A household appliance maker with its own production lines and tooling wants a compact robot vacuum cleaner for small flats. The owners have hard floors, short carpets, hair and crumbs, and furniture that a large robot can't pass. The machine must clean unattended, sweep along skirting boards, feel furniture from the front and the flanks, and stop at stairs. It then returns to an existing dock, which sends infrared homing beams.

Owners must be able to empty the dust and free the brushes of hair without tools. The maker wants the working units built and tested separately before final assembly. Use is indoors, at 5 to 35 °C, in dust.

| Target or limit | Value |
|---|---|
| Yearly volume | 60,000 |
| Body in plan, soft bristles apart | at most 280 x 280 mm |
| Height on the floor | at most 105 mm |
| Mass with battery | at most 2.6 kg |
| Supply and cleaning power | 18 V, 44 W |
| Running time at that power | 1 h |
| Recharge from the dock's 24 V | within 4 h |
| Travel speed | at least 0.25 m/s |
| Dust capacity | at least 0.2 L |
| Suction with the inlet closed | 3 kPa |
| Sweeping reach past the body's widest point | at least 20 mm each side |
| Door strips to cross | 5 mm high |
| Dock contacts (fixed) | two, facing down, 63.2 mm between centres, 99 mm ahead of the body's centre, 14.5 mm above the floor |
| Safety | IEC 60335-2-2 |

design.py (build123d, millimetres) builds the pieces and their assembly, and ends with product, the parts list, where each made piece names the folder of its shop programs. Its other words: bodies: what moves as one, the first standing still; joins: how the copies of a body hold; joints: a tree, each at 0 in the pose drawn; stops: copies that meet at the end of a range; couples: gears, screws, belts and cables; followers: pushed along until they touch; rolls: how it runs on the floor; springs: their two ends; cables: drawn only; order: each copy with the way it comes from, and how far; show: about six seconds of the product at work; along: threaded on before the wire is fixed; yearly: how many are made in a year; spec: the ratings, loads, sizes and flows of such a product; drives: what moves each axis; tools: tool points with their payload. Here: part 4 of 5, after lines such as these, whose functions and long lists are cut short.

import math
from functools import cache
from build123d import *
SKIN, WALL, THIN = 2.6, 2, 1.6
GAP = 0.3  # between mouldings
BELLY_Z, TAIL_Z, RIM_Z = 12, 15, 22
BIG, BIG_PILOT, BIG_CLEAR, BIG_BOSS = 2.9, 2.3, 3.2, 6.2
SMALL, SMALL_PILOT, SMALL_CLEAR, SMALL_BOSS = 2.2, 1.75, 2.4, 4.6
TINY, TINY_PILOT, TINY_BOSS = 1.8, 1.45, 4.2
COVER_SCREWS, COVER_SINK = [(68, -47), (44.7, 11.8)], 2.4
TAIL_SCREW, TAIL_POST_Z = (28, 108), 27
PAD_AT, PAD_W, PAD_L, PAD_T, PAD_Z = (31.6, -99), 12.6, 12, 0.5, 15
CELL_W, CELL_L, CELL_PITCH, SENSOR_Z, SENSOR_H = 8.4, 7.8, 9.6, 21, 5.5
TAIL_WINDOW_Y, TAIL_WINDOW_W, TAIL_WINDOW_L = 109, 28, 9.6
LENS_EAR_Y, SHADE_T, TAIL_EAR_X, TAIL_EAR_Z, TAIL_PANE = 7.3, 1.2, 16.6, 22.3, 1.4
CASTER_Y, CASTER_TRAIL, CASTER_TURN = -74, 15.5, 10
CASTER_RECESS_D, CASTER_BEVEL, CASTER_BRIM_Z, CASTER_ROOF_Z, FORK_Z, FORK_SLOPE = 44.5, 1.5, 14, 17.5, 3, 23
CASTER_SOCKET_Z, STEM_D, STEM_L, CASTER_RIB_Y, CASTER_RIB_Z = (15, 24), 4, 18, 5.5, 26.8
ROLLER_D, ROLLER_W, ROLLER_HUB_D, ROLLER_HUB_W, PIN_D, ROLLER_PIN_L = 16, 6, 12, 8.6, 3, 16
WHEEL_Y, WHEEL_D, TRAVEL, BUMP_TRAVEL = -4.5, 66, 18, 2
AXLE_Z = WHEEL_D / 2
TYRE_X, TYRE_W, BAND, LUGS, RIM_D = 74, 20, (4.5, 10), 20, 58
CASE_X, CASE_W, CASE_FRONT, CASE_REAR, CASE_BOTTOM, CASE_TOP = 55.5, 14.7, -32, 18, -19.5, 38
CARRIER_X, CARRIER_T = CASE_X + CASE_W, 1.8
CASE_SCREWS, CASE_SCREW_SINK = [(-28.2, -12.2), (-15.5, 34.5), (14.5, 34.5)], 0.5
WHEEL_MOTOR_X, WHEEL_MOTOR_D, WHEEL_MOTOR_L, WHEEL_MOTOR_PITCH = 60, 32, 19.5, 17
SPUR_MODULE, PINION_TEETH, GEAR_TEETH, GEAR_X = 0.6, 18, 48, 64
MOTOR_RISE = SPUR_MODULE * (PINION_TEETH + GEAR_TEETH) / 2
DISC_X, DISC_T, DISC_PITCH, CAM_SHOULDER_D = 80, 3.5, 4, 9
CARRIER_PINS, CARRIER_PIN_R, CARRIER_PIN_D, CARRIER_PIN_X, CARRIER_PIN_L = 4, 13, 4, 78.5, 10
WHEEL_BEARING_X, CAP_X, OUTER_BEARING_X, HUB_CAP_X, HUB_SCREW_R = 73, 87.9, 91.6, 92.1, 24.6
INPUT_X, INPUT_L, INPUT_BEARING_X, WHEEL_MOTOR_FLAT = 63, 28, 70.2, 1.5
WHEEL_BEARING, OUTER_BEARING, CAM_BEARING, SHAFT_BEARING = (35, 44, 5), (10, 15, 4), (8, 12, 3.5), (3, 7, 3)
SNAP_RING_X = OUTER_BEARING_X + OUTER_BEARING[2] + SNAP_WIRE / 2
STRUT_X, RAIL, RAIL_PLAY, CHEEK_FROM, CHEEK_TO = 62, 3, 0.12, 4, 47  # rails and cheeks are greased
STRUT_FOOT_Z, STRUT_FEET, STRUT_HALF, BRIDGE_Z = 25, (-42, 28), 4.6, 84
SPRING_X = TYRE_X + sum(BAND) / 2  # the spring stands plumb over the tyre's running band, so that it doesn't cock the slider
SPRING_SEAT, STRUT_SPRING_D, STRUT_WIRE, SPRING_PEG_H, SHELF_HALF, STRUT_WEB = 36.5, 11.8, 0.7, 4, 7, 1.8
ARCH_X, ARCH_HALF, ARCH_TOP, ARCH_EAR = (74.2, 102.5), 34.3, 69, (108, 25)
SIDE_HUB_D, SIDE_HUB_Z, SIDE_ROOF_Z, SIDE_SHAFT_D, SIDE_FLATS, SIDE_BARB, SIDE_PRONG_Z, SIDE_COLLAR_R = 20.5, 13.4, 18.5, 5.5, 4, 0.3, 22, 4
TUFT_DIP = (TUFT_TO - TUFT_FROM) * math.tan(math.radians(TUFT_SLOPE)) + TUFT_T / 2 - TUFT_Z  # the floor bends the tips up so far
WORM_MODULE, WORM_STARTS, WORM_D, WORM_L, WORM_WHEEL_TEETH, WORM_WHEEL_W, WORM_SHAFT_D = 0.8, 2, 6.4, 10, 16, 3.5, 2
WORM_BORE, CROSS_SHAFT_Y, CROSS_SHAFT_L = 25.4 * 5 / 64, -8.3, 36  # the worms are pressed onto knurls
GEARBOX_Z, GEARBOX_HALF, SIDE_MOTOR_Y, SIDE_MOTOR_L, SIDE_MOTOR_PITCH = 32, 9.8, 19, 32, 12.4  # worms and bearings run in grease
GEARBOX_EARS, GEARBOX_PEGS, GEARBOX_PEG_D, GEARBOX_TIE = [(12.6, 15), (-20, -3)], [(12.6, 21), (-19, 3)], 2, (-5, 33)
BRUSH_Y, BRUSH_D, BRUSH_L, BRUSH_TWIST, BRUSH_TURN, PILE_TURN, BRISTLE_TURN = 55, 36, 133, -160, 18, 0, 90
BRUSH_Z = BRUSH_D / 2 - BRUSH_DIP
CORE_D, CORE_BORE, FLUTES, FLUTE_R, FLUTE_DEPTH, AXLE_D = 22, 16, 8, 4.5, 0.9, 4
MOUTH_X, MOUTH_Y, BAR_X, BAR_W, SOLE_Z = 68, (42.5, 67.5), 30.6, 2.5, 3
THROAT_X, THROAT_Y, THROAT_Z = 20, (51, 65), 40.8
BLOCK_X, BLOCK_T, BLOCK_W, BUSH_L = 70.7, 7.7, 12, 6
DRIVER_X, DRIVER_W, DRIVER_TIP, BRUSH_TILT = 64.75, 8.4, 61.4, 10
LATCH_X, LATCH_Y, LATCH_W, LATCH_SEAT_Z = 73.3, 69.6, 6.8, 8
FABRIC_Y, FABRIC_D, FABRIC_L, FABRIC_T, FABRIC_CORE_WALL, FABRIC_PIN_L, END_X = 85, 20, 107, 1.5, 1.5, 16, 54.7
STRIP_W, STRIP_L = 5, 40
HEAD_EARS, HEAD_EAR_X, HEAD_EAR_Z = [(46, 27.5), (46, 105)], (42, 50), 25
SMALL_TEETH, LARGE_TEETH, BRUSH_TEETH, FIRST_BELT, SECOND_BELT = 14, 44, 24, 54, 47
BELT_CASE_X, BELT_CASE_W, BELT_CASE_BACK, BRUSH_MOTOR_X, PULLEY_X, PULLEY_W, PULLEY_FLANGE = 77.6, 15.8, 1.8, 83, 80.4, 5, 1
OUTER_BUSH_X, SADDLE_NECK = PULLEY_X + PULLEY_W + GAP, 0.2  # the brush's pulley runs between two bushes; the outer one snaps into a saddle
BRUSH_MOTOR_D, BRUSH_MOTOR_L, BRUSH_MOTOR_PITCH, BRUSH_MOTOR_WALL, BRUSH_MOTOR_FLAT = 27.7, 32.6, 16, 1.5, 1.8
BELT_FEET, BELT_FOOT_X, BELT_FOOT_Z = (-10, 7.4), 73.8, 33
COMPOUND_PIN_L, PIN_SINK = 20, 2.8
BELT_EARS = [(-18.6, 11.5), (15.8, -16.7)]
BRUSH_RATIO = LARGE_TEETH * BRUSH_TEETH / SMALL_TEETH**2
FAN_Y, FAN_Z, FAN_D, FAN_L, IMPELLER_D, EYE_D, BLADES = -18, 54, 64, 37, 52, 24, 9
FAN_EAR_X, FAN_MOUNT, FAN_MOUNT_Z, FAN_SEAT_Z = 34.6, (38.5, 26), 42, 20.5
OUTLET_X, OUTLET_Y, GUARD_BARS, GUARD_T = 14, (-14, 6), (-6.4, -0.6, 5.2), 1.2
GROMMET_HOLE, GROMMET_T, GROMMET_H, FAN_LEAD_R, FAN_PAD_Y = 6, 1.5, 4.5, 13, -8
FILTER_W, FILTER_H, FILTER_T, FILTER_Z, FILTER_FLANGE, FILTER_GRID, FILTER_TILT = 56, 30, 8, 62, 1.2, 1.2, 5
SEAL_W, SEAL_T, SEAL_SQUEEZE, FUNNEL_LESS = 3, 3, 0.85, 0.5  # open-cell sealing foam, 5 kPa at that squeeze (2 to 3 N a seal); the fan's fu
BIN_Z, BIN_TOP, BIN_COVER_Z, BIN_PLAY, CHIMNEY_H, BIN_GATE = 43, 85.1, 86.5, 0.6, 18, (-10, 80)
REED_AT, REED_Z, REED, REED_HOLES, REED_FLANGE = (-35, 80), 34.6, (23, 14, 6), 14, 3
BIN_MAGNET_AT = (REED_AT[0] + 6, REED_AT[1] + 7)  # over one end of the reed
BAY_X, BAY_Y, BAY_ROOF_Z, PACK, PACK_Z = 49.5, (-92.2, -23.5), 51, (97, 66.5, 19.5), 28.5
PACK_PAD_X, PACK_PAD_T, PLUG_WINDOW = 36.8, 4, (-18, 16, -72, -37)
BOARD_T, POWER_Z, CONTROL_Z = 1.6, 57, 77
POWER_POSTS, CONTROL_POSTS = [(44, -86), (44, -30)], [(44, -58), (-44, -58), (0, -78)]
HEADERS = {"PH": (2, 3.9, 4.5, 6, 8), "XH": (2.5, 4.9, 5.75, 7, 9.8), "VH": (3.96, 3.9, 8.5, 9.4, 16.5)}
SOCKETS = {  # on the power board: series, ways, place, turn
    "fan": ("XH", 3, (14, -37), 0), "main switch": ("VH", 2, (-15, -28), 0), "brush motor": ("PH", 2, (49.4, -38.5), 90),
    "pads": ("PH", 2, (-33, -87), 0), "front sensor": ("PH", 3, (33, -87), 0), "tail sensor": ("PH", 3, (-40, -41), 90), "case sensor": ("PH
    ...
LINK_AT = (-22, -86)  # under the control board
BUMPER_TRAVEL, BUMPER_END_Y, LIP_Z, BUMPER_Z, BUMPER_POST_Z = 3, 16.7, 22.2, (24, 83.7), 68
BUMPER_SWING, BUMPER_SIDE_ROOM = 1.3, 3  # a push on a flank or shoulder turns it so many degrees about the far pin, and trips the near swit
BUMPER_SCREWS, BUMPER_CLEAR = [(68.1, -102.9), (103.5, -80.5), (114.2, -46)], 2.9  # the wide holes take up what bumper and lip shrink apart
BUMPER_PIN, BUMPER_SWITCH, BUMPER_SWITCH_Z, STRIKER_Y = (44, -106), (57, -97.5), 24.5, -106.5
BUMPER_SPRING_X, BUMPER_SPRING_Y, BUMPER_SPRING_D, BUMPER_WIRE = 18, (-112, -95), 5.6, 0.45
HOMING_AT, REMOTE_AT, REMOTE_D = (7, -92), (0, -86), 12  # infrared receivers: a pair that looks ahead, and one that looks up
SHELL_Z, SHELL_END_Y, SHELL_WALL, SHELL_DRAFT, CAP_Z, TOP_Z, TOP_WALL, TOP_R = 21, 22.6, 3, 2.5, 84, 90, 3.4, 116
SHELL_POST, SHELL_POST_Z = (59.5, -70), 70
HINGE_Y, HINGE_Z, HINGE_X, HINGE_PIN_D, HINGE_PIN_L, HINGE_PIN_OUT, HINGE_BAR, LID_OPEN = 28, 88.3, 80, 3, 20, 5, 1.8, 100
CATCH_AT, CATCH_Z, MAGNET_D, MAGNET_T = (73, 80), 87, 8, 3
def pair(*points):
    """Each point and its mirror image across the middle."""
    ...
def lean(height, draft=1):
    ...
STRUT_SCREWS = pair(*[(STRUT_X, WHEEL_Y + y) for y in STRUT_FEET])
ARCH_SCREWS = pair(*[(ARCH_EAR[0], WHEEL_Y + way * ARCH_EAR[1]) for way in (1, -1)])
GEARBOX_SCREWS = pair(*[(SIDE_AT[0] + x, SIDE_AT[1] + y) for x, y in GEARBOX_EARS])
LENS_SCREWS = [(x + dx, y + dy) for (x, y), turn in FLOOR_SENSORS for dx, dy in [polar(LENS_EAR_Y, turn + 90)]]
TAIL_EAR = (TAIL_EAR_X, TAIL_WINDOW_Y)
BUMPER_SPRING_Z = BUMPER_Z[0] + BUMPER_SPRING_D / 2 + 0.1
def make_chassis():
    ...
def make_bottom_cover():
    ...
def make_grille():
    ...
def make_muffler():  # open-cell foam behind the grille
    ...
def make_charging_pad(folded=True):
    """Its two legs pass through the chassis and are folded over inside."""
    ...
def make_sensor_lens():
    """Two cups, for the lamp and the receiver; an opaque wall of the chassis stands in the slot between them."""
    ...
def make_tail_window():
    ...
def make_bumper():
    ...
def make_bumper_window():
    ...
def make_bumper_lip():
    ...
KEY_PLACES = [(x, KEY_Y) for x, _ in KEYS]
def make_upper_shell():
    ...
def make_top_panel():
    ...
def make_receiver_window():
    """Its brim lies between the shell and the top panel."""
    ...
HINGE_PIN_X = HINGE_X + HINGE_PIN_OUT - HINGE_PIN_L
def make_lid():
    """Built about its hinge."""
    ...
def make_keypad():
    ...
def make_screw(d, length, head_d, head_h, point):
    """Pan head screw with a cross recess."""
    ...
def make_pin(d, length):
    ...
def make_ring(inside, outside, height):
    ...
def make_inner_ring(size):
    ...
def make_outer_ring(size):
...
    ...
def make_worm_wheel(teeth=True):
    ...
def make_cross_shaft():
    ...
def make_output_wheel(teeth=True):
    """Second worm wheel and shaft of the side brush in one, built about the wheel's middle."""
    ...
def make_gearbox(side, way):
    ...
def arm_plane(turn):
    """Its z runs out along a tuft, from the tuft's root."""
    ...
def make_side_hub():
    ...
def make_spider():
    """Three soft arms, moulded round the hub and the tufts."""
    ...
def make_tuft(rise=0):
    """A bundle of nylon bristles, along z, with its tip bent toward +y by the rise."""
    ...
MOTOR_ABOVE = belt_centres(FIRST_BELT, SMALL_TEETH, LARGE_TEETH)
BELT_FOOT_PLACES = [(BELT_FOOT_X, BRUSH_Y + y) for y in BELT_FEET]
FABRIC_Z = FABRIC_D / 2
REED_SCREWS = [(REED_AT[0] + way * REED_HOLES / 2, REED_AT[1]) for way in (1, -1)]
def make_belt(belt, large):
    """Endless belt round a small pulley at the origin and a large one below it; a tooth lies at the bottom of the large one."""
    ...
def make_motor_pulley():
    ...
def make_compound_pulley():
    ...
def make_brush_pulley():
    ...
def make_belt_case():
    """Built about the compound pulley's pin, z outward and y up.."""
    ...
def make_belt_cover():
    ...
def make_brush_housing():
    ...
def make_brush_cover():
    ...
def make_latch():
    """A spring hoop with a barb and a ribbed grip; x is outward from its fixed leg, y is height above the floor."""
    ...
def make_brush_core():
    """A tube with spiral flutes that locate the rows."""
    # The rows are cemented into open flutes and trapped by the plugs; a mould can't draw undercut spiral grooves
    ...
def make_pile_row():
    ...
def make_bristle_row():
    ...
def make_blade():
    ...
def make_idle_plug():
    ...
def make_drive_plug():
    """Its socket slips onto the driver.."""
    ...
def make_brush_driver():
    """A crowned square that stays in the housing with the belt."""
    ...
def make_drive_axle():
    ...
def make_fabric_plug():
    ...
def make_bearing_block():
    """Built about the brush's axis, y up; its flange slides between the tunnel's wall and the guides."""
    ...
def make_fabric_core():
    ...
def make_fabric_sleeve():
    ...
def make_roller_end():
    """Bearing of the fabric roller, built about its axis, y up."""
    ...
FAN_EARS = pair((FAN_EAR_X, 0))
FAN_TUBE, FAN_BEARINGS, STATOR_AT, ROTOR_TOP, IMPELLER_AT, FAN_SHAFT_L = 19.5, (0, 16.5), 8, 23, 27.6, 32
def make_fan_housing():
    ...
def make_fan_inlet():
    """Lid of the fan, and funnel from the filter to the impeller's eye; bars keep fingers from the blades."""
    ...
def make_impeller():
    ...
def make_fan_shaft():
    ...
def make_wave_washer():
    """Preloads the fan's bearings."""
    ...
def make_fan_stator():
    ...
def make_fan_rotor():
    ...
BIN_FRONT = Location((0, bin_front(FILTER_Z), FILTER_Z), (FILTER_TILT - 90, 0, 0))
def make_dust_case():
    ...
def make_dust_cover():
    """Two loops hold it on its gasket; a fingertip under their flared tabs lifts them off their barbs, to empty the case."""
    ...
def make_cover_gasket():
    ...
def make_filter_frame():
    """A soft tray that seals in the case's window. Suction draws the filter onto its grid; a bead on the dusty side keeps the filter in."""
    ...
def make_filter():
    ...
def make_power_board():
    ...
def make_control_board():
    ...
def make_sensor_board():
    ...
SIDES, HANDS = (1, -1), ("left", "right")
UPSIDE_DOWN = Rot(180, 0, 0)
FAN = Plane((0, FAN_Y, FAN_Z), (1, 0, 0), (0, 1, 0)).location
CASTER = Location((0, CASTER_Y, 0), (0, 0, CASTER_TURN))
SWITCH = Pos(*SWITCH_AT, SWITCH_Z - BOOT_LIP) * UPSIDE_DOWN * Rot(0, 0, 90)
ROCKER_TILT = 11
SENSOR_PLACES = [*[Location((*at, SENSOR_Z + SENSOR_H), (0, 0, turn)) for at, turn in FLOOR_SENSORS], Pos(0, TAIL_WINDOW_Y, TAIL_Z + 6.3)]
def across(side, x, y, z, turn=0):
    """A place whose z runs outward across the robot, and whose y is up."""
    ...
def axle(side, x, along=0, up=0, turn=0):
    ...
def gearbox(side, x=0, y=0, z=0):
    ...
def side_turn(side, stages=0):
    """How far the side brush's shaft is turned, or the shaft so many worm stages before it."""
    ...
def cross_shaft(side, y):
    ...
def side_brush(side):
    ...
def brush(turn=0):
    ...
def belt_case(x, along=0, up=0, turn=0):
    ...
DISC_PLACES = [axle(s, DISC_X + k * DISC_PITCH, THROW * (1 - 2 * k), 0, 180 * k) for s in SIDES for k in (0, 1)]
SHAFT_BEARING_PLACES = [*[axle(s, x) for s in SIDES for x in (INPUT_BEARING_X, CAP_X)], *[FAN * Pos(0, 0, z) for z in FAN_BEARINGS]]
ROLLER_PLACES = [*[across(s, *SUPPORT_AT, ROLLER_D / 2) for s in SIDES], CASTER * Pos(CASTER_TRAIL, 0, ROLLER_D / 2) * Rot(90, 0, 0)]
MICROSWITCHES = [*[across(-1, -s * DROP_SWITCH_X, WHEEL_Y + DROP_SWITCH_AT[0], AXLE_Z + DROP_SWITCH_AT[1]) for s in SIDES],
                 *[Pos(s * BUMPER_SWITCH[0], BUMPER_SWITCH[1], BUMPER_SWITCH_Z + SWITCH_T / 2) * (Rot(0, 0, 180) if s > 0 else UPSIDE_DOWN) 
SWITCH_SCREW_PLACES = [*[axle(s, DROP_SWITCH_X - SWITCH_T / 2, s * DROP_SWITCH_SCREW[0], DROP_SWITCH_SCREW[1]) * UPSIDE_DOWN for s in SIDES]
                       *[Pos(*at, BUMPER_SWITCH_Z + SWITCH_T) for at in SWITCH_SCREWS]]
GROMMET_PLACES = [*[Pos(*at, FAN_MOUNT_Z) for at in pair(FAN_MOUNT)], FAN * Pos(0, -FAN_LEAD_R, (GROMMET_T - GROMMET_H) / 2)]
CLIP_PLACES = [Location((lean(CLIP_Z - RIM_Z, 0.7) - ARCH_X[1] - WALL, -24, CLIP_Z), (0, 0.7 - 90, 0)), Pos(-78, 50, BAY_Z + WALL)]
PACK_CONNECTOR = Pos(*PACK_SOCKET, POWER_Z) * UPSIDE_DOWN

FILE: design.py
SOCKET_PLACES = {name: Location((*at, POWER_Z + BOARD_T), (0, 0, turn)) for name, (_, _, at, turn) in SOCKETS.items()}
LINK_SOCKET = Pos(*LINK_AT, CONTROL_Z) * UPSIDE_DOWN


def sockets(series, ways):
    return [place for name, place in SOCKET_PLACES.items() if SOCKETS[name][:2] == (series, ways)]


if __name__ == "__main__":
    small_screw, big_screw, long_screw = make_screw(SMALL, 6.5, 4.2, 1.8, 1.8), make_screw(BIG, 9.5, 5.5, 2.4, 2.3), make_screw(BIG, 13, 5.5, 2.4, 2.3)
    switch_screw, cap_screw = make_screw(TINY, 10, 3.4, 1.5, 1.4), make_screw(SMALL, 16, 4.2, 1.8, 1.8)
    motor_screw, brush_motor_screw = make_screw(2, 4, 4, 1.6, 0.3), make_screw(2.5, 4, 5, 2.1, 0.3)
    pad_, lens, sensor_board, key_switch = make_charging_pad(), make_sensor_lens(), make_sensor_board(), make_key_switch()
    microswitch, lever, grommet, battery_pad = make_microswitch(), make_switch_lever(), make_grommet(), make_battery_pad()
    arch, strut_spring, sleeve, clip = make_wheel_arch(), make_strut_spring(), make_mount_sleeve(), make_wire_clip()
    wheel_motor, wheel_armature = make_motor(WHEEL_MOTOR_D, WHEEL_MOTOR_L, 2, 8, WHEEL_MOTOR_PITCH, 2), make_armature(2, WHEEL_MOTOR_L + 4.2, 8.5, WHEEL_MOTOR_FLAT)
    encoder, encoder_magnet, pinion, gear, eccentric = make_encoder_board(), make_ring(2, 11, 2.2), make_pinion(), make_spur_gear(), make_eccentric()
    disc, carrier_cap, hub, hub_cap, tyre = make_cycloid_disc(), make_carrier_cap(), make_wheel_hub(), make_hub_cap(), make_tyre()
    input_shaft, carrier_pin, roller_pin = make_input_shaft(), make_ring(SMALL_CLEAR, CARRIER_PIN_D, CARRIER_PIN_L), make_pin(PIN_D, ROLLER_PIN_L)
    inner, outer = ({size: make(size) for size in (WHEEL_BEARING, OUTER_BEARING, CAM_BEARING, SHAFT_BEARING)} for make in (make_inner_ring, make_outer_ring))
    roller_hub, tread, snap_ring = make_roller_hub(), make_roller_tread(), make_snap_ring()
    side_motor, side_armature = make_motor(20.4, SIDE_MOTOR_L, WORM_SHAFT_D, 6.1, SIDE_MOTOR_PITCH, 2, 15.4), make_armature(WORM_SHAFT_D, SIDE_MOTOR_L + 0.5, GEARBOX_HALF + WORM_L / 2)
    worm, worm_wheel, output_wheel, worm_shaft = make_worm(), make_worm_wheel(), make_output_wheel(), make_cross_shaft()
    side_hub, spider, tuft, felt = make_side_hub(), make_spider(), make_tuft(TUFT_DIP), make_felt_washer()
    pile, bristles, blade, block, bush = make_pile_row(), make_bristle_row(), make_blade(), make_bearing_block(), make_ring(AXLE_D + 0.04, 2 * AXLE_D, BUSH_L)
    latch, fabric_plug, roller_end, side_strip = make_latch(), make_fabric_plug(), make_roller_end(), make_side_strip()
    bumper_spring, fabric_pin, hinge_pin, magnet = make_bumper_spring(), make_pin(PIN_D, FABRIC_PIN_L), make_pin(HINGE_PIN_D, HINGE_PIN_L), make_pin(MAGNET_D, MAGNET_T)
    connector = {kind: make_connector(*kind) for kind in {socket[:2] for socket in SOCKETS.values()}}
    assembly = Compound(children=[
        make_chassis(),  # Chassis-1
        make_bottom_cover(),  # Bottom cover-1
        *[Pos(*at, BELLY_Z + COVER_SINK) * UPSIDE_DOWN * big_screw for at in pair(*COVER_SCREWS)],  # Cover screw
        Pos(0, 0, BELLY_Z) * make_grille(),  # Grille-1
        Pos(0, 0, BELLY_Z + THIN) * make_muffler(),  # Muffler-1
        *[Pos(*at, PAD_Z - PAD_T) * pad_ for at in pair(PAD_AT)],  # Charging pad
        *[place * Pos(0, 0, -SENSOR_H) * lens for place in SENSOR_PLACES[:3]],  # Sensor lens
        Pos(0, TAIL_WINDOW_Y, TAIL_Z + 0.3) * make_tail_window(),  # Tail window-1
        across(1, -1.5, TAIL_WINDOW_Y, TAIL_Z + GAP + (TAIL_PANE + 6) / 2) * make_light_baffle(),  # Light baffle-1
        *[place * sensor_board for place in SENSOR_PLACES],  # Sensor board
        *[Pos(*at, z + THIN) * small_screw for places, z in ((LENS_SCREWS, SENSOR_Z), ([TAIL_EAR], TAIL_EAR_Z)) for at in places],  # Sensor screw
        SWITCH * make_rocker_housing(),  # Main switch-1
        SWITCH * Location((0, 0, 0.75), (0, ROCKER_TILT, 0)) * make_rocker(),  # Rocker-1
        SWITCH * make_switch_boot(),  # Switch boot-1
        Pos(0, sum(BAY_Y) / 2, PACK_Z) * make_battery(),  # Battery-1
        *[Pos(s * PACK_PAD_X, sum(BAY_Y) / 2, BAY_ROOF_Z - PACK_PAD_T) * battery_pad for s in SIDES],  # Battery pad
        Pos(0, 0, POWER_Z) * make_power_board(),  # Power board-1
        Pos(0, 0, CONTROL_Z) * make_control_board(),  # Control board-1
        *[Pos(*at, POWER_Z + BOARD_T) * small_screw for at in pair(*POWER_POSTS)],  # Power board screw
        *[Pos(*at, CONTROL_Z + BOARD_T) * small_screw for at in CONTROL_POSTS],  # Control board screw
        *[Pos(*at, CONTROL_Z + BOARD_T) * key_switch for at in KEY_PLACES],  # Key switch
        *[place * connector["VH", 2] for place in sockets("VH", 2)],  # Connector VH2
        PACK_CONNECTOR * make_pack_connector(),  # Pack connector-1
        *[place * connector["XH", 3] for place in sockets("XH", 3)],  # Connector XH3
        *[place * connector["PH", 2] for place in sockets("PH", 2)],  # Connector PH2
        *[place * connector["PH", 3] for place in sockets("PH", 3)],  # Connector PH3
        *[place * connector["PH", 4] for place in (*sockets("PH", 4), LINK_SOCKET)],  # Connector PH4
        *[place * connector["PH", 6] for place in sockets("PH", 6)],  # Connector PH6
        *[place * microswitch for place in MICROSWITCHES],  # Microswitch
        *[place * Location((*LEVER_HINGE, 0), (0, 0, LEVER_LIFT)) * lever for place in MICROSWITCHES],  # Switch lever
        *[place * switch_screw for place in SWITCH_SCREW_PLACES],  # Switch screw
        *[place * clip for place in CLIP_PLACES],  # Wire clip
        make_bumper(),  # Bumper-1
        make_bumper_window(),  # Bumper window-1
        make_bumper_lip(),  # Bumper lip-1
        *[Pos(*at, BUMPER_POST_Z - THIN) * UPSIDE_DOWN * small_screw for at in pair(*BUMPER_SCREWS)],  # Bumper screw
        *[Location((s * BUMPER_SPRING_X, BUMPER_SPRING_Y[0], BUMPER_SPRING_Z), (-90, 0, 0)) * bumper_spring for s in SIDES],  # Bumper spring
        make_upper_shell(),  # Upper shell-1
        *[Pos(*at, z - WALL) * UPSIDE_DOWN * long_screw for place, z in ((TAIL_SCREW, TAIL_POST_Z), (SHELL_POST, SHELL_POST_Z)) for at in pair(place)],  # Shell screw
        Pos(0, 0, TOP_Z) * make_top_panel(),  # Top panel-1
        Pos(0, 0, TOP_Z) * make_keypad(),  # Keypad-1
        Pos(*REMOTE_AT, TOP_Z) * make_receiver_window(),  # Receiver window-1
        Pos(0, HINGE_Y, HINGE_Z) * make_lid(),  # Lid-1
        *[across(s, HINGE_PIN_X, HINGE_Y, HINGE_Z) * hinge_pin for s in SIDES],  # Hinge pin
        *[Pos(*at, z) * magnet for z in (CATCH_Z + GAP, CATCH_Z - MAGNET_T) for at in pair(CATCH_AT)],  # Lid magnet
        axle(1, STRUT_X) * make_strut_frame(1),  # Left strut frame-1
        axle(-1, STRUT_X) * make_strut_frame(-1),  # Right strut frame-1
        *[Pos(*at, STRUT_FOOT_Z + 2.5) * big_screw for at in STRUT_SCREWS],  # Strut screw
        *[Pos(s * SPRING_X, WHEEL_Y, AXLE_Z + SPRING_SEAT) * strut_spring for s in SIDES],  # Strut spring
        *[Location((s * ARCH_X[0], WHEEL_Y, RIM_Z), (0, 0, 90 - 90 * s)) * arch for s in SIDES],  # Wheel arch
        *[Pos(*at, RIM_Z + THIN) * small_screw for at in ARCH_SCREWS],  # Arch screw
        axle(1, CASE_X) * make_gear_case(1),  # Left gear case-1
        axle(-1, CASE_X) * make_gear_case(-1),  # Right gear case-1
        axle(1, CARRIER_X) * make_carrier(1),  # Left carrier-1
        axle(-1, CARRIER_X) * make_carrier(-1),  # Right carrier-1
        *[axle(s, CARRIER_X + CARRIER_T - CASE_SCREW_SINK, s * u, v) * small_screw for s in SIDES for u, v in CASE_SCREWS],  # Carrier screw
        *[axle(s, WHEEL_MOTOR_X, 0, MOTOR_RISE) * wheel_motor for s in SIDES],  # Wheel motor
        *[axle(s, WHEEL_MOTOR_X, 0, MOTOR_RISE) * wheel_armature for s in SIDES],  # Wheel armature
        *[axle(s, WHEEL_MOTOR_X - WHEEL_MOTOR_L - 1, 0, MOTOR_RISE) * encoder for s in SIDES],  # Encoder
        *[axle(s, WHEEL_MOTOR_X - WHEEL_MOTOR_L - 4, 0, MOTOR_RISE) * encoder_magnet for s in SIDES],  # Encoder magnet
        *[axle(s, WHEEL_MOTOR_X + THIN, way * WHEEL_MOTOR_PITCH / 2, MOTOR_RISE) * motor_screw for s in SIDES for way in SIDES],  # Wheel motor screw
        *[axle(s, GEAR_X - 0.5, 0, MOTOR_RISE) * pinion for s in SIDES],  # Pinion
        *[axle(s, GEAR_X) * gear for s in SIDES],  # Spur gear
        *[axle(s, INPUT_X) * input_shaft for s in SIDES],  # Input shaft
        *[axle(s, DISC_X) * eccentric for s in SIDES],  # Eccentric
        *[place * inner[SHAFT_BEARING] for place in SHAFT_BEARING_PLACES],  # Shaft bearing inner
        *[place * outer[SHAFT_BEARING] for place in SHAFT_BEARING_PLACES],  # Shaft bearing outer
        *[place * inner[CAM_BEARING] for place in DISC_PLACES],  # Cam bearing inner

        *[place * outer[CAM_BEARING] for place in DISC_PLACES],  # Cam bearing outer
        *[place * disc for place in DISC_PLACES],  # Cycloid disc
        *[axle(s, CARRIER_PIN_X, *at) * carrier_pin for s in SIDES for at in CARRIER_PIN_PLACES],  # Carrier pin
        *[axle(s, CAP_X) * carrier_cap for s in SIDES],  # Carrier cap
        *[axle(s, CAP_X + WALL, *at) * cap_screw for s in SIDES for at in CARRIER_PIN_PLACES],  # Cap screw
        *[axle(s, WHEEL_BEARING_X) * inner[WHEEL_BEARING] for s in SIDES],  # Wheel bearing inner
        *[axle(s, WHEEL_BEARING_X) * outer[WHEEL_BEARING] for s in SIDES],  # Wheel bearing outer
        *[axle(s, OUTER_BEARING_X) * inner[OUTER_BEARING] for s in SIDES],  # Cap bearing inner
        *[axle(s, OUTER_BEARING_X) * outer[OUTER_BEARING] for s in SIDES],  # Cap bearing outer
        *[axle(s, TYRE_X) * hub for s in SIDES],  # Wheel hub
        *[axle(s, HUB_CAP_X) * hub_cap for s in SIDES],  # Hub cap
        *[axle(s, HUB_CAP_X + 1.8, *at) * small_screw for s in SIDES for at in HUB_SCREWS],  # Hub screw
        *[axle(s, SNAP_RING_X) * snap_ring for s in SIDES],  # Snap ring
        *[axle(s, TYRE_X) * tyre for s in SIDES],  # Tyre
        CASTER * make_caster_fork(),  # Caster fork-1
        Pos(0, CASTER_Y, CASTER_SOCKET_Z[1] + 0.2) * make_caster_stem(),  # Caster stem-1
        *[place * roller_hub for place in ROLLER_PLACES],  # Roller hub
        *[place * tread for place in ROLLER_PLACES],  # Roller tread
        *[place * Pos(0, 0, shift - ROLLER_PIN_L / 2) * roller_pin for place, shift in zip(ROLLER_PLACES, (-0.5, -0.5, 0))],  # Roller pin
        gearbox(1) * make_gearbox(1, -1),  # Left gearbox-1
        gearbox(-1) * make_gearbox(-1, -1),  # Right gearbox-1
        gearbox(1) * make_gearbox(1, 1),  # Left gearbox lid-1
        gearbox(-1) * make_gearbox(-1, 1),  # Right gearbox lid-1
        *[Pos(*at, GEARBOX_Z + WALL) * long_screw for at in GEARBOX_SCREWS],  # Gearbox screw
        *[gearbox(s, *GEARBOX_TIE, WALL) * small_screw for s in SIDES],  # Gearbox lid screw
        *[gearbox(s, 0, SIDE_MOTOR_Y, GEARBOX_HALF) * Rot(180, 0, 90) * side_motor for s in SIDES],  # Side motor
        *[gearbox(s, 0, SIDE_MOTOR_Y, GEARBOX_HALF) * UPSIDE_DOWN * side_armature for s in SIDES],  # Side armature
        *[gearbox(s, 0, SIDE_MOTOR_Y + way * SIDE_MOTOR_PITCH / 2, GEARBOX_HALF - THIN) * UPSIDE_DOWN * motor_screw for s in SIDES for way in SIDES],  # Side motor screw
        *[place * worm for s in SIDES for place in (gearbox(s, 0, SIDE_MOTOR_Y) * Rot(0, 0, side_turn(s, 2)), cross_shaft(s, 0))],  # Worm
        *[cross_shaft(s, CROSS_SHAFT_Y) * worm_shaft for s in SIDES],  # Cross shaft
        *[cross_shaft(s, SIDE_MOTOR_Y) * worm_wheel for s in SIDES],  # Worm wheel
        *[gearbox(s) * Rot(0, 0, side_turn(s)) * output_wheel for s in SIDES],  # Output wheel
        *[side_brush(s) * Pos(0, 0, SIDE_ROOF_Z - 1 - SIDE_HUB_Z) * felt for s in SIDES],  # Felt washer
        *[side_brush(s) * side_hub for s in SIDES],  # Side brush hub
        *[side_brush(s) * Rot(0, 0, 90) * spider for s in SIDES],  # Spider
        *[side_brush(s) * arm_plane(turn).location * tuft for s in SIDES for turn in (90, 210, 330)],  # Tuft
        make_brush_housing(),  # Brush housing-1
        *[Pos(*at, HEAD_EAR_Z + 2.5) * big_screw for at in pair(*HEAD_EARS)],  # Housing screw
        make_brush_cover(),  # Brush cover-1
        *[Plane((s * LATCH_X, LATCH_Y, 0), (s, 0, 0), (0, -s, 0)).location * latch for s in SIDES],  # Latch
        *[Pos(s * (MOUTH_X + 0.6 + STRIP_W / 2), 55.7, SOLE_Z - 2) * side_strip for s in SIDES],  # Side strip
        Pos(0, MOUTH_Y[1] + 0.8 + STRIP_W / 2, SOLE_Z - 2) * make_rear_strip(),  # Rear strip-1
        brush() * make_brush_core(),  # Brush core-1
        *[brush(PILE_TURN + turn) * pile for turn in (0, 180)],  # Pile row
        *[brush(BRISTLE_TURN + turn) * bristles for turn in (0, 180)],  # Bristle row
        *[brush(turn) * blade for turn in range(45, 360, 90)],  # Blade
        brush() * Pos(0, 0, BRUSH_L / 2) * make_drive_plug(),  # Drive plug-1
        across(-1, BRUSH_L / 2, BRUSH_Y, BRUSH_Z, -BRUSH_TURN) * make_idle_plug(),  # Idle plug-1
        brush() * Pos(0, 0, DRIVER_X) * make_brush_driver(),  # Brush driver-1
        across(1, DRIVER_TIP, BRUSH_Y, BRUSH_Z) * make_drive_axle(),  # Drive axle-1
        across(-1, BRUSH_L / 2 - 8, BRUSH_Y, BRUSH_Z) * make_pin(AXLE_D, 20),  # Idle axle-1
        *[across(s, BLOCK_X, BRUSH_Y, BRUSH_Z) * block for s in SIDES],  # Bearing block
        *[across(s, x, BRUSH_Y, BRUSH_Z) * bush for s, x in ((1, BLOCK_X), (-1, BLOCK_X), (1, OUTER_BUSH_X))],  # Brush bush
        across(1, PULLEY_X, BRUSH_Y, BRUSH_Z) * make_brush_pulley(),  # Brush pulley-1
        belt_case(BELT_CASE_X) * make_belt_case(),  # Belt case-1
        *[Pos(*at, BELT_FOOT_Z + 2.5) * big_screw for at in BELT_FOOT_PLACES],  # Belt case screw
        belt_case(BELT_CASE_X + BELT_CASE_W) * make_belt_cover(),  # Belt cover-1
        *[belt_case(BELT_CASE_X + BELT_CASE_W + 1.8, *at) * small_screw for at in BELT_EARS],  # Belt cover screw
        belt_case(BELT_CASE_X - PIN_SINK) * make_pin(PIN_D, COMPOUND_PIN_L),  # Compound pin-1
        belt_case(PULLEY_X) * make_compound_pulley(),  # Compound pulley-1
        belt_case(PULLEY_X + PULLEY_W + PULLEY_FLANGE, 0, MOTOR_ABOVE, 90) * make_motor_pulley(),  # Motor pulley-1
        belt_case(PULLEY_X + PULLEY_W + PULLEY_FLANGE + 0.5, 0, MOTOR_ABOVE) * make_belt(FIRST_BELT, LARGE_TEETH),  # First belt-1
        belt_case(PULLEY_X + 0.5) * make_belt(SECOND_BELT, BRUSH_TEETH),  # Second belt-1
        belt_case(BRUSH_MOTOR_X, 0, MOTOR_ABOVE) * make_motor(BRUSH_MOTOR_D, BRUSH_MOTOR_L, 2.3, 10, BRUSH_MOTOR_PITCH, 2.5),  # Brush motor-1
        belt_case(BRUSH_MOTOR_X, 0, MOTOR_ABOVE, 90) * make_armature(2.3, BRUSH_MOTOR_L + 0.5, 9.5, BRUSH_MOTOR_FLAT),  # Brush armature-1
        *[belt_case(BRUSH_MOTOR_X + BRUSH_MOTOR_WALL, way * BRUSH_MOTOR_PITCH / 2, MOTOR_ABOVE) * brush_motor_screw for way in SIDES],  # Brush motor screw
        across(1, -FABRIC_L / 2, FABRIC_Y, FABRIC_Z) * make_fabric_core(),  # Fabric core-1
        across(1, -FABRIC_L / 2, FABRIC_Y, FABRIC_Z, 90) * make_fabric_sleeve(),  # Fabric sleeve-1
        *[across(s, FABRIC_L / 2, FABRIC_Y, FABRIC_Z) * fabric_plug for s in SIDES],  # Fabric plug
        *[across(s, FABRIC_L / 2 - 6.6, FABRIC_Y, FABRIC_Z) * fabric_pin for s in SIDES],  # Fabric pin
        *[across(s, END_X, FABRIC_Y, FABRIC_Z) * roller_end for s in SIDES],  # Roller end
        FAN * make_fan_housing(),  # Fan housing-1
        FAN * Pos(0, 0, FAN_L) * make_fan_inlet(),  # Fan inlet-1
        *[FAN * Pos(*at, FAN_L + WALL) * small_screw for at in FAN_EARS],  # Fan screw
        FAN * Pos(0, 0, STATOR_AT) * make_fan_stator(),  # Fan stator-1
        FAN * Pos(0, 0, ROTOR_TOP) * make_fan_rotor(),  # Fan rotor-1
        FAN * Pos(0, 0, FAN_SHAFT_L) * UPSIDE_DOWN * make_fan_shaft(),  # Fan shaft-1
        FAN * Pos(0, 0, SHAFT_BEARING[2]) * make_wave_washer(),  # Wave washer-1
        FAN * Pos(0, 0, IMPELLER_AT) * make_impeller(),  # Impeller-1
        *[place * grommet for place in GROMMET_PLACES],  # Fan grommet
        *[place * sleeve for place in GROMMET_PLACES[:2]],  # Mount sleeve
        *[Pos(*at, FAN_MOUNT_Z + GROMMET_H + 0.5) * long_screw for at in pair(FAN_MOUNT)],  # Fan mount screw
        Pos(0, FAN_PAD_Y, TOP_Z - TOP_WALL - 1.5) * make_fan_pad(),  # Fan pad-1
        Pos(0, sum(OUTLET_Y) / 2, FAN_SEAT_Z) * make_outlet_seal(),  # Outlet seal-1
        BIN_FRONT * Pos(0, 0, SEAL_SQUEEZE - SEAL_T) * make_inlet_seal(),  # Inlet seal-1
        Pos(0, sum(THROAT_Y) / 2, THROAT_Z) * make_throat_seal(),  # Throat seal-1
        Pos(0, 0, BIN_Z) * make_dust_case(),  # Dust case-1
        Pos(0, 0, BIN_COVER_Z) * make_dust_cover(),  # Dust cover-1
        Pos(0, 0, BIN_COVER_Z - 2) * make_cover_gasket(),  # Cover gasket-1
        BIN_FRONT * make_filter_frame(),  # Filter frame-1
        BIN_FRONT * Pos(0, 0, FILTER_GRID) * make_filter(),  # Filter-1
        Pos(*BIN_MAGNET_AT, BIN_Z + 0.1) * magnet,  # Case magnet-1
        Pos(*REED_AT, REED_Z) * make_reed_sensor(),  # Case sensor-1
        *[Pos(*at, REED_Z + REED_FLANGE) * big_screw for at in REED_SCREWS],  # Case sensor screw
    ])


# ---------------------------------------------------------------- the product

def copies(piece, *numbers):
    return [f"{piece}-{k}" for k in numbers or (1,)]


def ones(*pieces, k=1):
    return [f"{piece}-{k}" for piece in pieces]


def share(piece, count, k):
    """The copies of a piece that belong to side k, when each side has so many."""
    return copies(piece, *range(count * (k - 1) + 1, count * k + 1))


def made(material, finish, **more):
    return {"material": material, "finish": finish, **more}


def unit(name, material, finish, grams, **more):
    return {"bought": name, "material": material, "finish": finish, "grams": grams, **more}


def tapped(pitch, d, lead):
    return [{"male": False, "d": d, "pitch": lead, "from": [x, 0, 0], "to": [x, 0, -3]} for x in (pitch / 2, -pitch / 2)]


def spot(place, *point):
    return [round(v, 3) for v in (place * Pos(*(point or (0, 0, 0)))).position]


def heading(place, *direction):
    return [round(v, 5) for v in (place * Pos(*direction)).position - place.position]


def hinge(name, on, place, **more):
    return {"name": name, "type": "hinge", "on": on, "moves": name, "at": spot(place), "axis": heading(place, 0, 0, 1), **more}


def geared(joint, by, ratio, efficiency, rated, peak, rpm):
    """A drive, from its motor's torque at best efficiency and at its current limit, and its speed under load."""
    return {"joint": joint, "by": by, "rated": round(rated * ratio * efficiency, 3), "peak": round(peak * ratio * efficiency, 3), "speed": round(6 * rpm / ratio)}


def put(what, way=None, travel=30, **more):
    return {"put": what if isinstance(what, list) else [what], **({"from": list(way), "travel": travel} if way else {}), **more}


UP, DOWN, FRONT, BACK, LEFT, RIGHT = (0, 0, 1), (0, 0, -1), (0, -1, 0), (0, 1, 0), (1, 0, 0), (-1, 0, 0)
GREY, GLOSS, BLUE, WHITE, NATURAL = "#4b4850 plastic", "#232126 plastic", "#5b9be0 plastic", "#efece6 plastic", "#e8e4d8 plastic"
POM, NYLON, FILLED, STABLE, HEADED = "acetal (POM)", "PA6", "PA6-GF30", "PBT-GF30", "cold-heading steel C10C"
WHEEL_MOTOR = "brushed DC motor 500, 18 V, 5600 rpm, 12 mN m stall, flatted shaft, with Hall encoder"
SIDE_MOTOR, BRUSH_MOTOR = "brushed DC motor 180, 18 V, 12000 rpm, 13 mN m stall, knurled shaft", "brushed DC motor 365, 18 V, 8500 rpm, 36 mN m stall, flatted shaft"
FAN_MOTOR = "frameless brushless outer-rotor motor 39 x 8, 18 V 50 W, 24000 rpm down to 15 V"
MICROSWITCH, ROCKER_SWITCH = "subminiature microswitch with lever, 13 x 6, 3 A", "rocker switch 15 x 10.5, 1-pole, 6 A, with clear boot"

PIECES = {
    "Chassis": made("ABS", GREY), "Bottom cover": made("ABS", GREY), "Grille": made("ABS", GREY), "Muffler": made("foam", "black foam"),
    "Charging pad": made("brass C260", "nickel", set=True), "Sensor lens": made("PC", "#8d8a96 plastic"), "Tail window": made("PC", "#1a1518 plastic"),
    "Light baffle": made("foam", "black foam"), "Receiver window": made("PC", "#1a1518 plastic"),
    "Battery pad": made("foam", "black foam"), "Power board": made("FR4", "green"), "Control board": made("FR4", "green"), "Sensor board": made("FR4", "white"),
    "Bumper": made("PC", GREY), "Bumper window": made("PC", "#1a1518 plastic"), "Bumper lip": made("ABS", GREY), "Bumper spring": made("stainless steel 304", "stainless steel"),
    "Upper shell": made("ABS", GREY), "Top panel": made("PC", WHITE), "Keypad": made("silicone", "light grey rubber"), "Lid": made("PC", WHITE),
    "Left strut frame": made(POM, GLOSS), "Right strut frame": made(POM, GLOSS), "Strut spring": made("spring steel", "steel"), "Wheel arch": made("ABS", GLOSS),
    "Left gear case": made(FILLED, GLOSS), "Right gear case": made(FILLED, GLOSS), "Left carrier": made(STABLE, GLOSS), "Right carrier": made(STABLE, GLOSS),
    "Pinion": made(NYLON, NATURAL), "Spur gear": made(POM, NATURAL), "Eccentric": made(POM, NATURAL), "Cycloid disc": made(POM, NATURAL), "Carrier cap": made(FILLED, GLOSS),
    "Wheel hub": made(STABLE, GLOSS), "Hub cap": made(STABLE, GLOSS), "Tyre": made("TPE", "#48444a rubber"),
    "Caster fork": made(POM, "#3c393f plastic"), "Caster stem": made(HEADED, "blackened steel"), "Roller hub": made(POM, GLOSS), "Roller tread": made("TPE", "#55525a rubber"),
    "Left gearbox": made(NYLON, GLOSS), "Right gearbox": made(NYLON, GLOSS), "Left gearbox lid": made(NYLON, GLOSS), "Right gearbox lid": made(NYLON, GLOSS),
    "Worm": made("brass C360", "brass"), "Worm wheel": made(POM, NATURAL), "Output wheel": made(POM, GLOSS), "Felt washer": made("felt", "black felt"),
    "Side brush hub": made("ABS", "#8fbcf0 plastic"), "Spider": made("TPE", "#e6edf9 rubber"),
    "Brush housing": made("ABS", "#3c393f plastic"), "Brush cover": made("ABS", GREY), "Latch": made("ABS", BLUE),
    "Side strip": made("fabric", "#8e8c8c fabric"), "Rear strip": made("fabric", "#8e8c8c fabric"),
    "Brush core": made("ABS", GLOSS), "Blade": made("rubber NBR", "#58b0e6 rubber"), "Drive plug": made("ABS", GLOSS), "Idle plug": made(NYLON, GLOSS),
    "Brush driver": made(POM, GLOSS), "Bearing block": made(POM, BLUE), **{name: made(HEADED, "steel") for name in ("Input shaft", "Cross shaft", "Drive axle", "Fan shaft")},
    "Brush pulley": made(POM, NATURAL), "Compound pulley": made(POM, NATURAL), "Motor pulley": made(POM, NATURAL), "Belt case": made(FILLED, GLOSS), "Belt cover": made(FILLED, GLOSS),
    "Fabric core": made("ABS", GLOSS), "Fabric sleeve": made("fabric", "#ee2f48 fabric"), "Fabric plug": made("ABS", GLOSS), "Roller end": made(POM, BLUE),
    "Fan housing": made(FILLED, GLOSS), "Fan inlet": made(FILLED, GLOSS), "Impeller": made(FILLED, NATURAL),
    "Outlet seal": made("foam", "black foam"), "Inlet seal": made("foam", "black foam"), "Throat seal": made("foam", "black foam"), "Fan pad": made("foam", "black foam"),
    "Dust case": made("PC", "clear"), "Dust cover": made("PC", "clear"), "Cover gasket": made("foam", "black foam"), "Filter frame": made("TPE", "#5b9be0 rubber"),
}
PIECES = {name: {"folder": name.lower().replace(" ", "_"), **words} for name, words in PIECES.items()}
for code, names in {
    "TAPPING 2.9x9.5": ("Cover screw", "Strut screw", "Housing screw", "Belt case screw", "Case sensor screw"),
    "TAPPING 2.9x13": ("Shell screw", "Gearbox screw", "Fan mount screw"),
    "TAPPING 2.2x6.5": ("Power board screw", "Control board screw", "Bumper screw", "Arch screw", "Carrier screw", "Hub screw", "Belt cover screw", "Fan screw", "Sensor screw",
                        "Gearbox lid screw"),
    "TAPPING 2.2x16": ("Cap screw",), "TAPPING 1.8x10": ("Switch screw",),
    "ISO7045 M2x4": ("Wheel motor screw", "Side motor screw"), "ISO7045 M2.5x4": ("Brush motor screw",),  # bought with a locking patch on the thread
}.items():
    PIECES |= {name: {"bought": code, "finish": "blackened steel"} for name in names}
PIECES |= {name: {"bought": f"ISO2338 {size}"} for name, size in (("Roller pin", "3x16"), ("Compound pin", "3x20"), ("Hinge pin", "3x20"))}
for name, code, grams in (("Wheel bearing", "ball bearing 6707-2RS C3, 35 x 44 x 5", 15), ("Cap bearing", "ball bearing 6700-2RS, 10 x 15 x 4", 2),
                          ("Cam bearing", "ball bearing MR128-ZZ, 8 x 12 x 3.5", 1), ("Shaft bearing", "ball bearing 683-ZZ, 3 x 7 x 3", 0.5)):
    PIECES |= {f"{name} {ring}": unit(code, "bearing steel 100Cr6", "steel", grams * part) for ring, part in (("inner", 0.4), ("outer", 0.6))}
PIECES |= {
    "Main switch": unit(ROCKER_SWITCH, "PA6", "black plastic", 1.4), "Rocker": unit(ROCKER_SWITCH, "PA6", "black plastic", 0.5),
    "Switch boot": unit(ROCKER_SWITCH, "silicone", "#9aa0b0 rubber", 0.8),
    "Battery": unit("lithium-ion pack 5S1P 18650, 18 V 2.5 Ah, with protection board and thermistor", "steel", "#2c5aa8 plastic", 260),
    "Key switch": unit("tactile switch 6 x 6 x 5, surface mount, 1.6 N", "PA6", "black plastic", 0.3),
    "Microswitch": unit(MICROSWITCH, "PBT", "black plastic", 0.5), "Switch lever": unit(MICROSWITCH, "stainless steel 304", "stainless steel", 0.1),
    "Lid magnet": {"bought": "MAGNET 8x3"}, "Case magnet": {"bought": "MAGNET 8x3"},
    "Case sensor": unit("reed sensor, flange mounting, 23 x 14 x 6, normally open, 0.5 A", "PBT", "black plastic", 2),
    "Snap ring": unit("round wire snap ring DIN 7993 A10, on a shaft 10, wire 0.8", "spring steel", "steel", 0.12, flexible=True),
    "Pack connector": unit("JST VH side-entry header, 3-way, with its keyed plug", "PA6", WHITE, 2.2),
    "Wire clip": unit("self-adhesive wire clip 10 x 8", "PA6", WHITE, 0.2),
    "Carrier pin": unit("hardened steel spacer sleeve 2.4 x 4 x 10", "steel", "steel", 0.6), "Mount sleeve": unit("flanged spacer 3.1 x 4 x 5", "steel", "zinc steel", 0.4),
    "Idle axle": unit("half-length grooved pin ISO 8741, 4 x 20", "steel", "steel", 2), "Fabric pin": unit("half-length grooved pin ISO 8741, 3 x 16", "steel", "steel", 0.9),
    "Wheel motor": unit(WHEEL_MOTOR, "steel", "zinc steel", 47, threads=tapped(WHEEL_MOTOR_PITCH, 2, 0.4)), "Wheel armature": unit(WHEEL_MOTOR, "steel", "steel", 0.8),
    "Encoder": unit(WHEEL_MOTOR, "FR4", "green plastic", 2), "Encoder magnet": unit(WHEEL_MOTOR, "ferrite", "dark grey plastic", 1),
    "Side motor": unit(SIDE_MOTOR, "steel", "zinc steel", 31, threads=tapped(SIDE_MOTOR_PITCH, 2, 0.4)), "Side armature": unit(SIDE_MOTOR, "steel", "steel", 1),
    "Brush motor": unit(BRUSH_MOTOR, "steel", "zinc steel", 61, threads=tapped(BRUSH_MOTOR_PITCH, 2.5, 0.45)), "Brush armature": unit(BRUSH_MOTOR, "steel", "steel", 1.4),
    "Fan stator": unit(FAN_MOTOR, "steel", "copper", 42), "Fan rotor": unit(FAN_MOTOR, "steel", "zinc steel", 36),
    "Wave washer": unit("wave spring washer for ball bearings, 5 x 6.8 x 0.08, three waves, 0.7 free, 4 N at 0.5", "spring steel", "steel", 0.01, flexible=True),
    "Tuft": unit("nylon bristle tuft, 3 x 53", "PA6", "#38383a plastic", 0.3, flexible=True),
    "Pile row": unit("soft nylon pile strip, 8 high, cut to 140", "fabric", "#2fd584 fabric", 2.5),
    "Bristle row": unit("nylon strip brush, 8 high, cut to 140", "fabric", "#3570e0 fabric", 2),
    "Brush bush": unit("sintered bronze bush 4 x 8 x 6", "sintered bronze", "bronze", 1.5),
    "First belt": unit("timing belt round-tooth 2 mm, 4 wide, endless, 108 long, 54 teeth", "rubber", "black rubber", 0.6, flexible=True),
    "Second belt": unit("timing belt round-tooth 2 mm, 4 wide, endless, 94 long, 47 teeth", "rubber", "black rubber", 0.5, flexible=True),
    "Fan grommet": unit("rubber grommet for a 6 mm hole, 6 x 4, 1.5 mm panel", "rubber", "black rubber", 0.2, flexible=True),
    "Filter": unit("pleated polyester filter element 53.5 x 27.5 x 6", "felt", "white fabric", 2),
}
KINDS = sorted({socket[:2] for socket in SOCKETS.values()})
PIECES |= {f"Connector {series}{ways}": unit(f"JST {series} header, {ways}-way, with its keyed plug", "PA6", WHITE, round(HEADERS[series][0] ** 2 * 0.03 * (ways + 1), 1)) for series, ways in KINDS}
CONNECTORS = [copy for series, ways in KINDS for copy in share(f"Connector {series}{ways}", len(sockets(series, ways)), 1)]

ROWS = [*copies("Pile row", 1, 2), *copies("Bristle row", 1, 2), *share("Blade", 4, 1)]
BODIES = {
    "frame": ["Chassis-1"],
    "bumper": [*ones("Bumper", "Bumper window", "Bumper lip"), *share("Bumper screw", 6, 1)],
    "lid": ["Lid-1", *copies("Lid magnet", 1, 2), *copies("Hinge pin", 1, 2)],
    "dust case": ones("Dust case", "Dust cover", "Cover gasket", "Filter frame", "Filter", "Case magnet"),
    "rocker": ["Rocker-1"],
    "caster": [*ones("Caster fork", "Caster stem"), "Roller pin-3"],
    "caster roller": ones("Roller hub", "Roller tread", k=3),
    "main brush": [*ones("Brush core", "Drive plug", "Idle plug", "Idle axle", "Brush driver", "Drive axle", "Brush pulley"), *ROWS],
    "compound pulley": ["Compound pulley-1"],
    "brush motor": ones("Brush armature", "Motor pulley"),
    "fabric roller": [*ones("Fabric core", "Fabric sleeve"), *copies("Fabric plug", 1, 2), *copies("Fabric pin", 1, 2)],
    "fan": [*ones("Fan rotor", "Fan shaft", "Impeller"), *copies("Shaft bearing inner", 5, 6)],
}
BUMPER_GIVE = round(lean(BUMPER_PIN[0], BUMPER_SWING), 2)  # its middle goes back so far while it turns about one pin
JOINTS = [
    {"name": "bumper", "type": "turn-slide", "on": "frame", "moves": "bumper", "at": [0, BUMPER_PIN[1], LIP_Z], "axis": [0, 1, 0], "about": [0, 0, 1],
     "range": {"slide": [0, BUMPER_TRAVEL], "turn": [-BUMPER_SWING, BUMPER_SWING]}, "after": {"bumper.slide": BUMPER_GIVE}},
    hinge("lid", "frame", across(1, 0, HINGE_Y, HINGE_Z), range=[0, LID_OPEN], holds_by="hand"),
    {"name": "dust case", "type": "slide", "on": "frame", "moves": "dust case", "at": [0, BRUSH_Y, BIN_Z], "axis": [0, 0, 1], "range": [0, 50], "comes_out": True, "holds_by": "hand", "after": {"lid": LID_OPEN}},
    hinge("rocker", "frame", SWITCH * Location((0, 0, 0.75), (90, 0, 0)), range=[0, 2 * ROCKER_TILT], holds_by=["Rocker-1", "Main switch-1"]),
    hinge("caster", "frame", CASTER * Pos(0, 0, CASTER_ROOF_Z + 4)),
    hinge("caster roller", "caster", ROLLER_PLACES[2]),
    hinge("main brush", "frame", across(1, BLOCK_X + 2, BRUSH_Y, BRUSH_Z)),
    hinge("compound pulley", "frame", belt_case(PULLEY_X + PULLEY_W)),
    hinge("brush motor", "frame", belt_case(BRUSH_MOTOR_X, 0, MOTOR_ABOVE)),
    hinge("fabric roller", "frame", across(1, END_X + 2, FABRIC_Y, FABRIC_Z)),
    hinge("fan", "frame", FAN * Pos(0, 0, STATOR_AT)),
]
COUPLES = [
    {"follows": "compound pulley", "drive": "main brush", "between": ["Compound pulley-1", "Brush pulley-1"], "belt": "Second belt-1"},
    {"follows": "brush motor", "drive": "compound pulley", "between": ["Motor pulley-1", "Compound pulley-1"], "belt": "First belt-1"},
]
DRIVES = [
    geared("main brush", ones("Brush motor", "Brush armature"), BRUSH_RATIO, 0.9, 0.0066, 0.0165, 7000),
    geared("fan", ones("Fan stator", "Fan rotor"), 1, 1, 0.01, 0.02, 20000),  # in normal cleaning; boost takes 0.0144 N m at 24000 rpm
]
STOPS = [{"joint": "bumper.slide", "at": at, "between": ["Bumper lip-1", "Chassis-1"]} for at in (0, BUMPER_TRAVEL)]
STOPS += [{"joint": "lid", "at": 0, "between": ["Lid-1", "Upper shell-1"]}, {"joint": "lid", "at": LID_OPEN, "between": ["Lid-1", "Top panel-1"]},
          {"joint": "dust case", "at": 0, "between": ["Dust case-1", "Upper shell-1"]}]
FOLLOWERS, SPRINGS = [], []
JOINS = [
    ["Grille-1", "Bottom cover-1", "snap"], ["Muffler-1", "Grille-1", "glue"], ["Sensor board-4", "Tail window-1", "glue"],
    ["Main switch-1", "Chassis-1", "snap"], ["Bumper window-1", "Bumper-1", "glue"], ["Top panel-1", "Upper shell-1", "glue"],
    ["Case magnet-1", "Dust case-1", "glue"], ["Light baffle-1", "Tail window-1", "glue"], ["Receiver window-1", "Upper shell-1", "glue"],
    *[[f"Lid magnet-{k}", "Lid-1" if k < 3 else "Upper shell-1", "glue"] for k in (1, 2, 3, 4)], ["Wire clip-1", "Wheel arch-2", "glue"], ["Wire clip-2", "Brush housing-1", "glue"],
    ["Caster stem-1", "Caster fork-1", "press"], ["Roller pin-3", "Caster fork-1", "snap"], ["Rear strip-1", "Brush cover-1", "glue"],
    ["Drive plug-1", "Brush core-1", "glue"], ["Idle plug-1", "Brush core-1", "glue"], ["Idle axle-1", "Idle plug-1", "press"],
    ["Brush driver-1", "Drive axle-1", "press"], ["Brush pulley-1", "Drive axle-1", "press"], ["Brush bush-3", "Brush housing-1", "snap"],
    ["Compound pin-1", "Belt case-1", "press"], ["Motor pulley-1", "Brush armature-1", "press"], ["Fabric sleeve-1", "Fabric core-1", "glue"],
    ["Fan stator-1", "Fan housing-1", "glue"], ["Fan rotor-1", "Fan shaft-1", "press"], ["Impeller-1", "Fan shaft-1", "press"], ["Fan pad-1", "Upper shell-1", "glue"],
    ["Outlet seal-1", "Chassis-1", "glue"], ["Inlet seal-1", "Fan inlet-1", "glue"], ["Throat seal-1", "Brush housing-1", "glue"],
    ["Dust cover-1", "Dust case-1", "snap"], ["Cover gasket-1", "Dust cover-1", "glue"], ["Filter frame-1", "Dust case-1", "press"], ["Filter-1", "Filter frame-1", "press"],
    *[[copy, "Power board-1", "solder"] for copy in (*CONNECTORS, "Pack connector-1")], ["Connector PH4-2", "Control board-1", "solder"],
    *[[row, "Brush core-1", "glue"] for row in ROWS],
    *[join for k in (1, 2, 3) for join in ([f"Sensor board-{k}", f"Sensor lens-{k}", "glue"], [f"Key switch-{k}", "Control board-1", "solder"],
                                           [f"Roller tread-{k}", f"Roller hub-{k}", "overmould"])],
    ["Shaft bearing outer-6", "Fan housing-1", "press"], *[[f"Shaft bearing inner-{k}", "Fan shaft-1", "press"] for k in (5, 6)],
]
UNITS = []
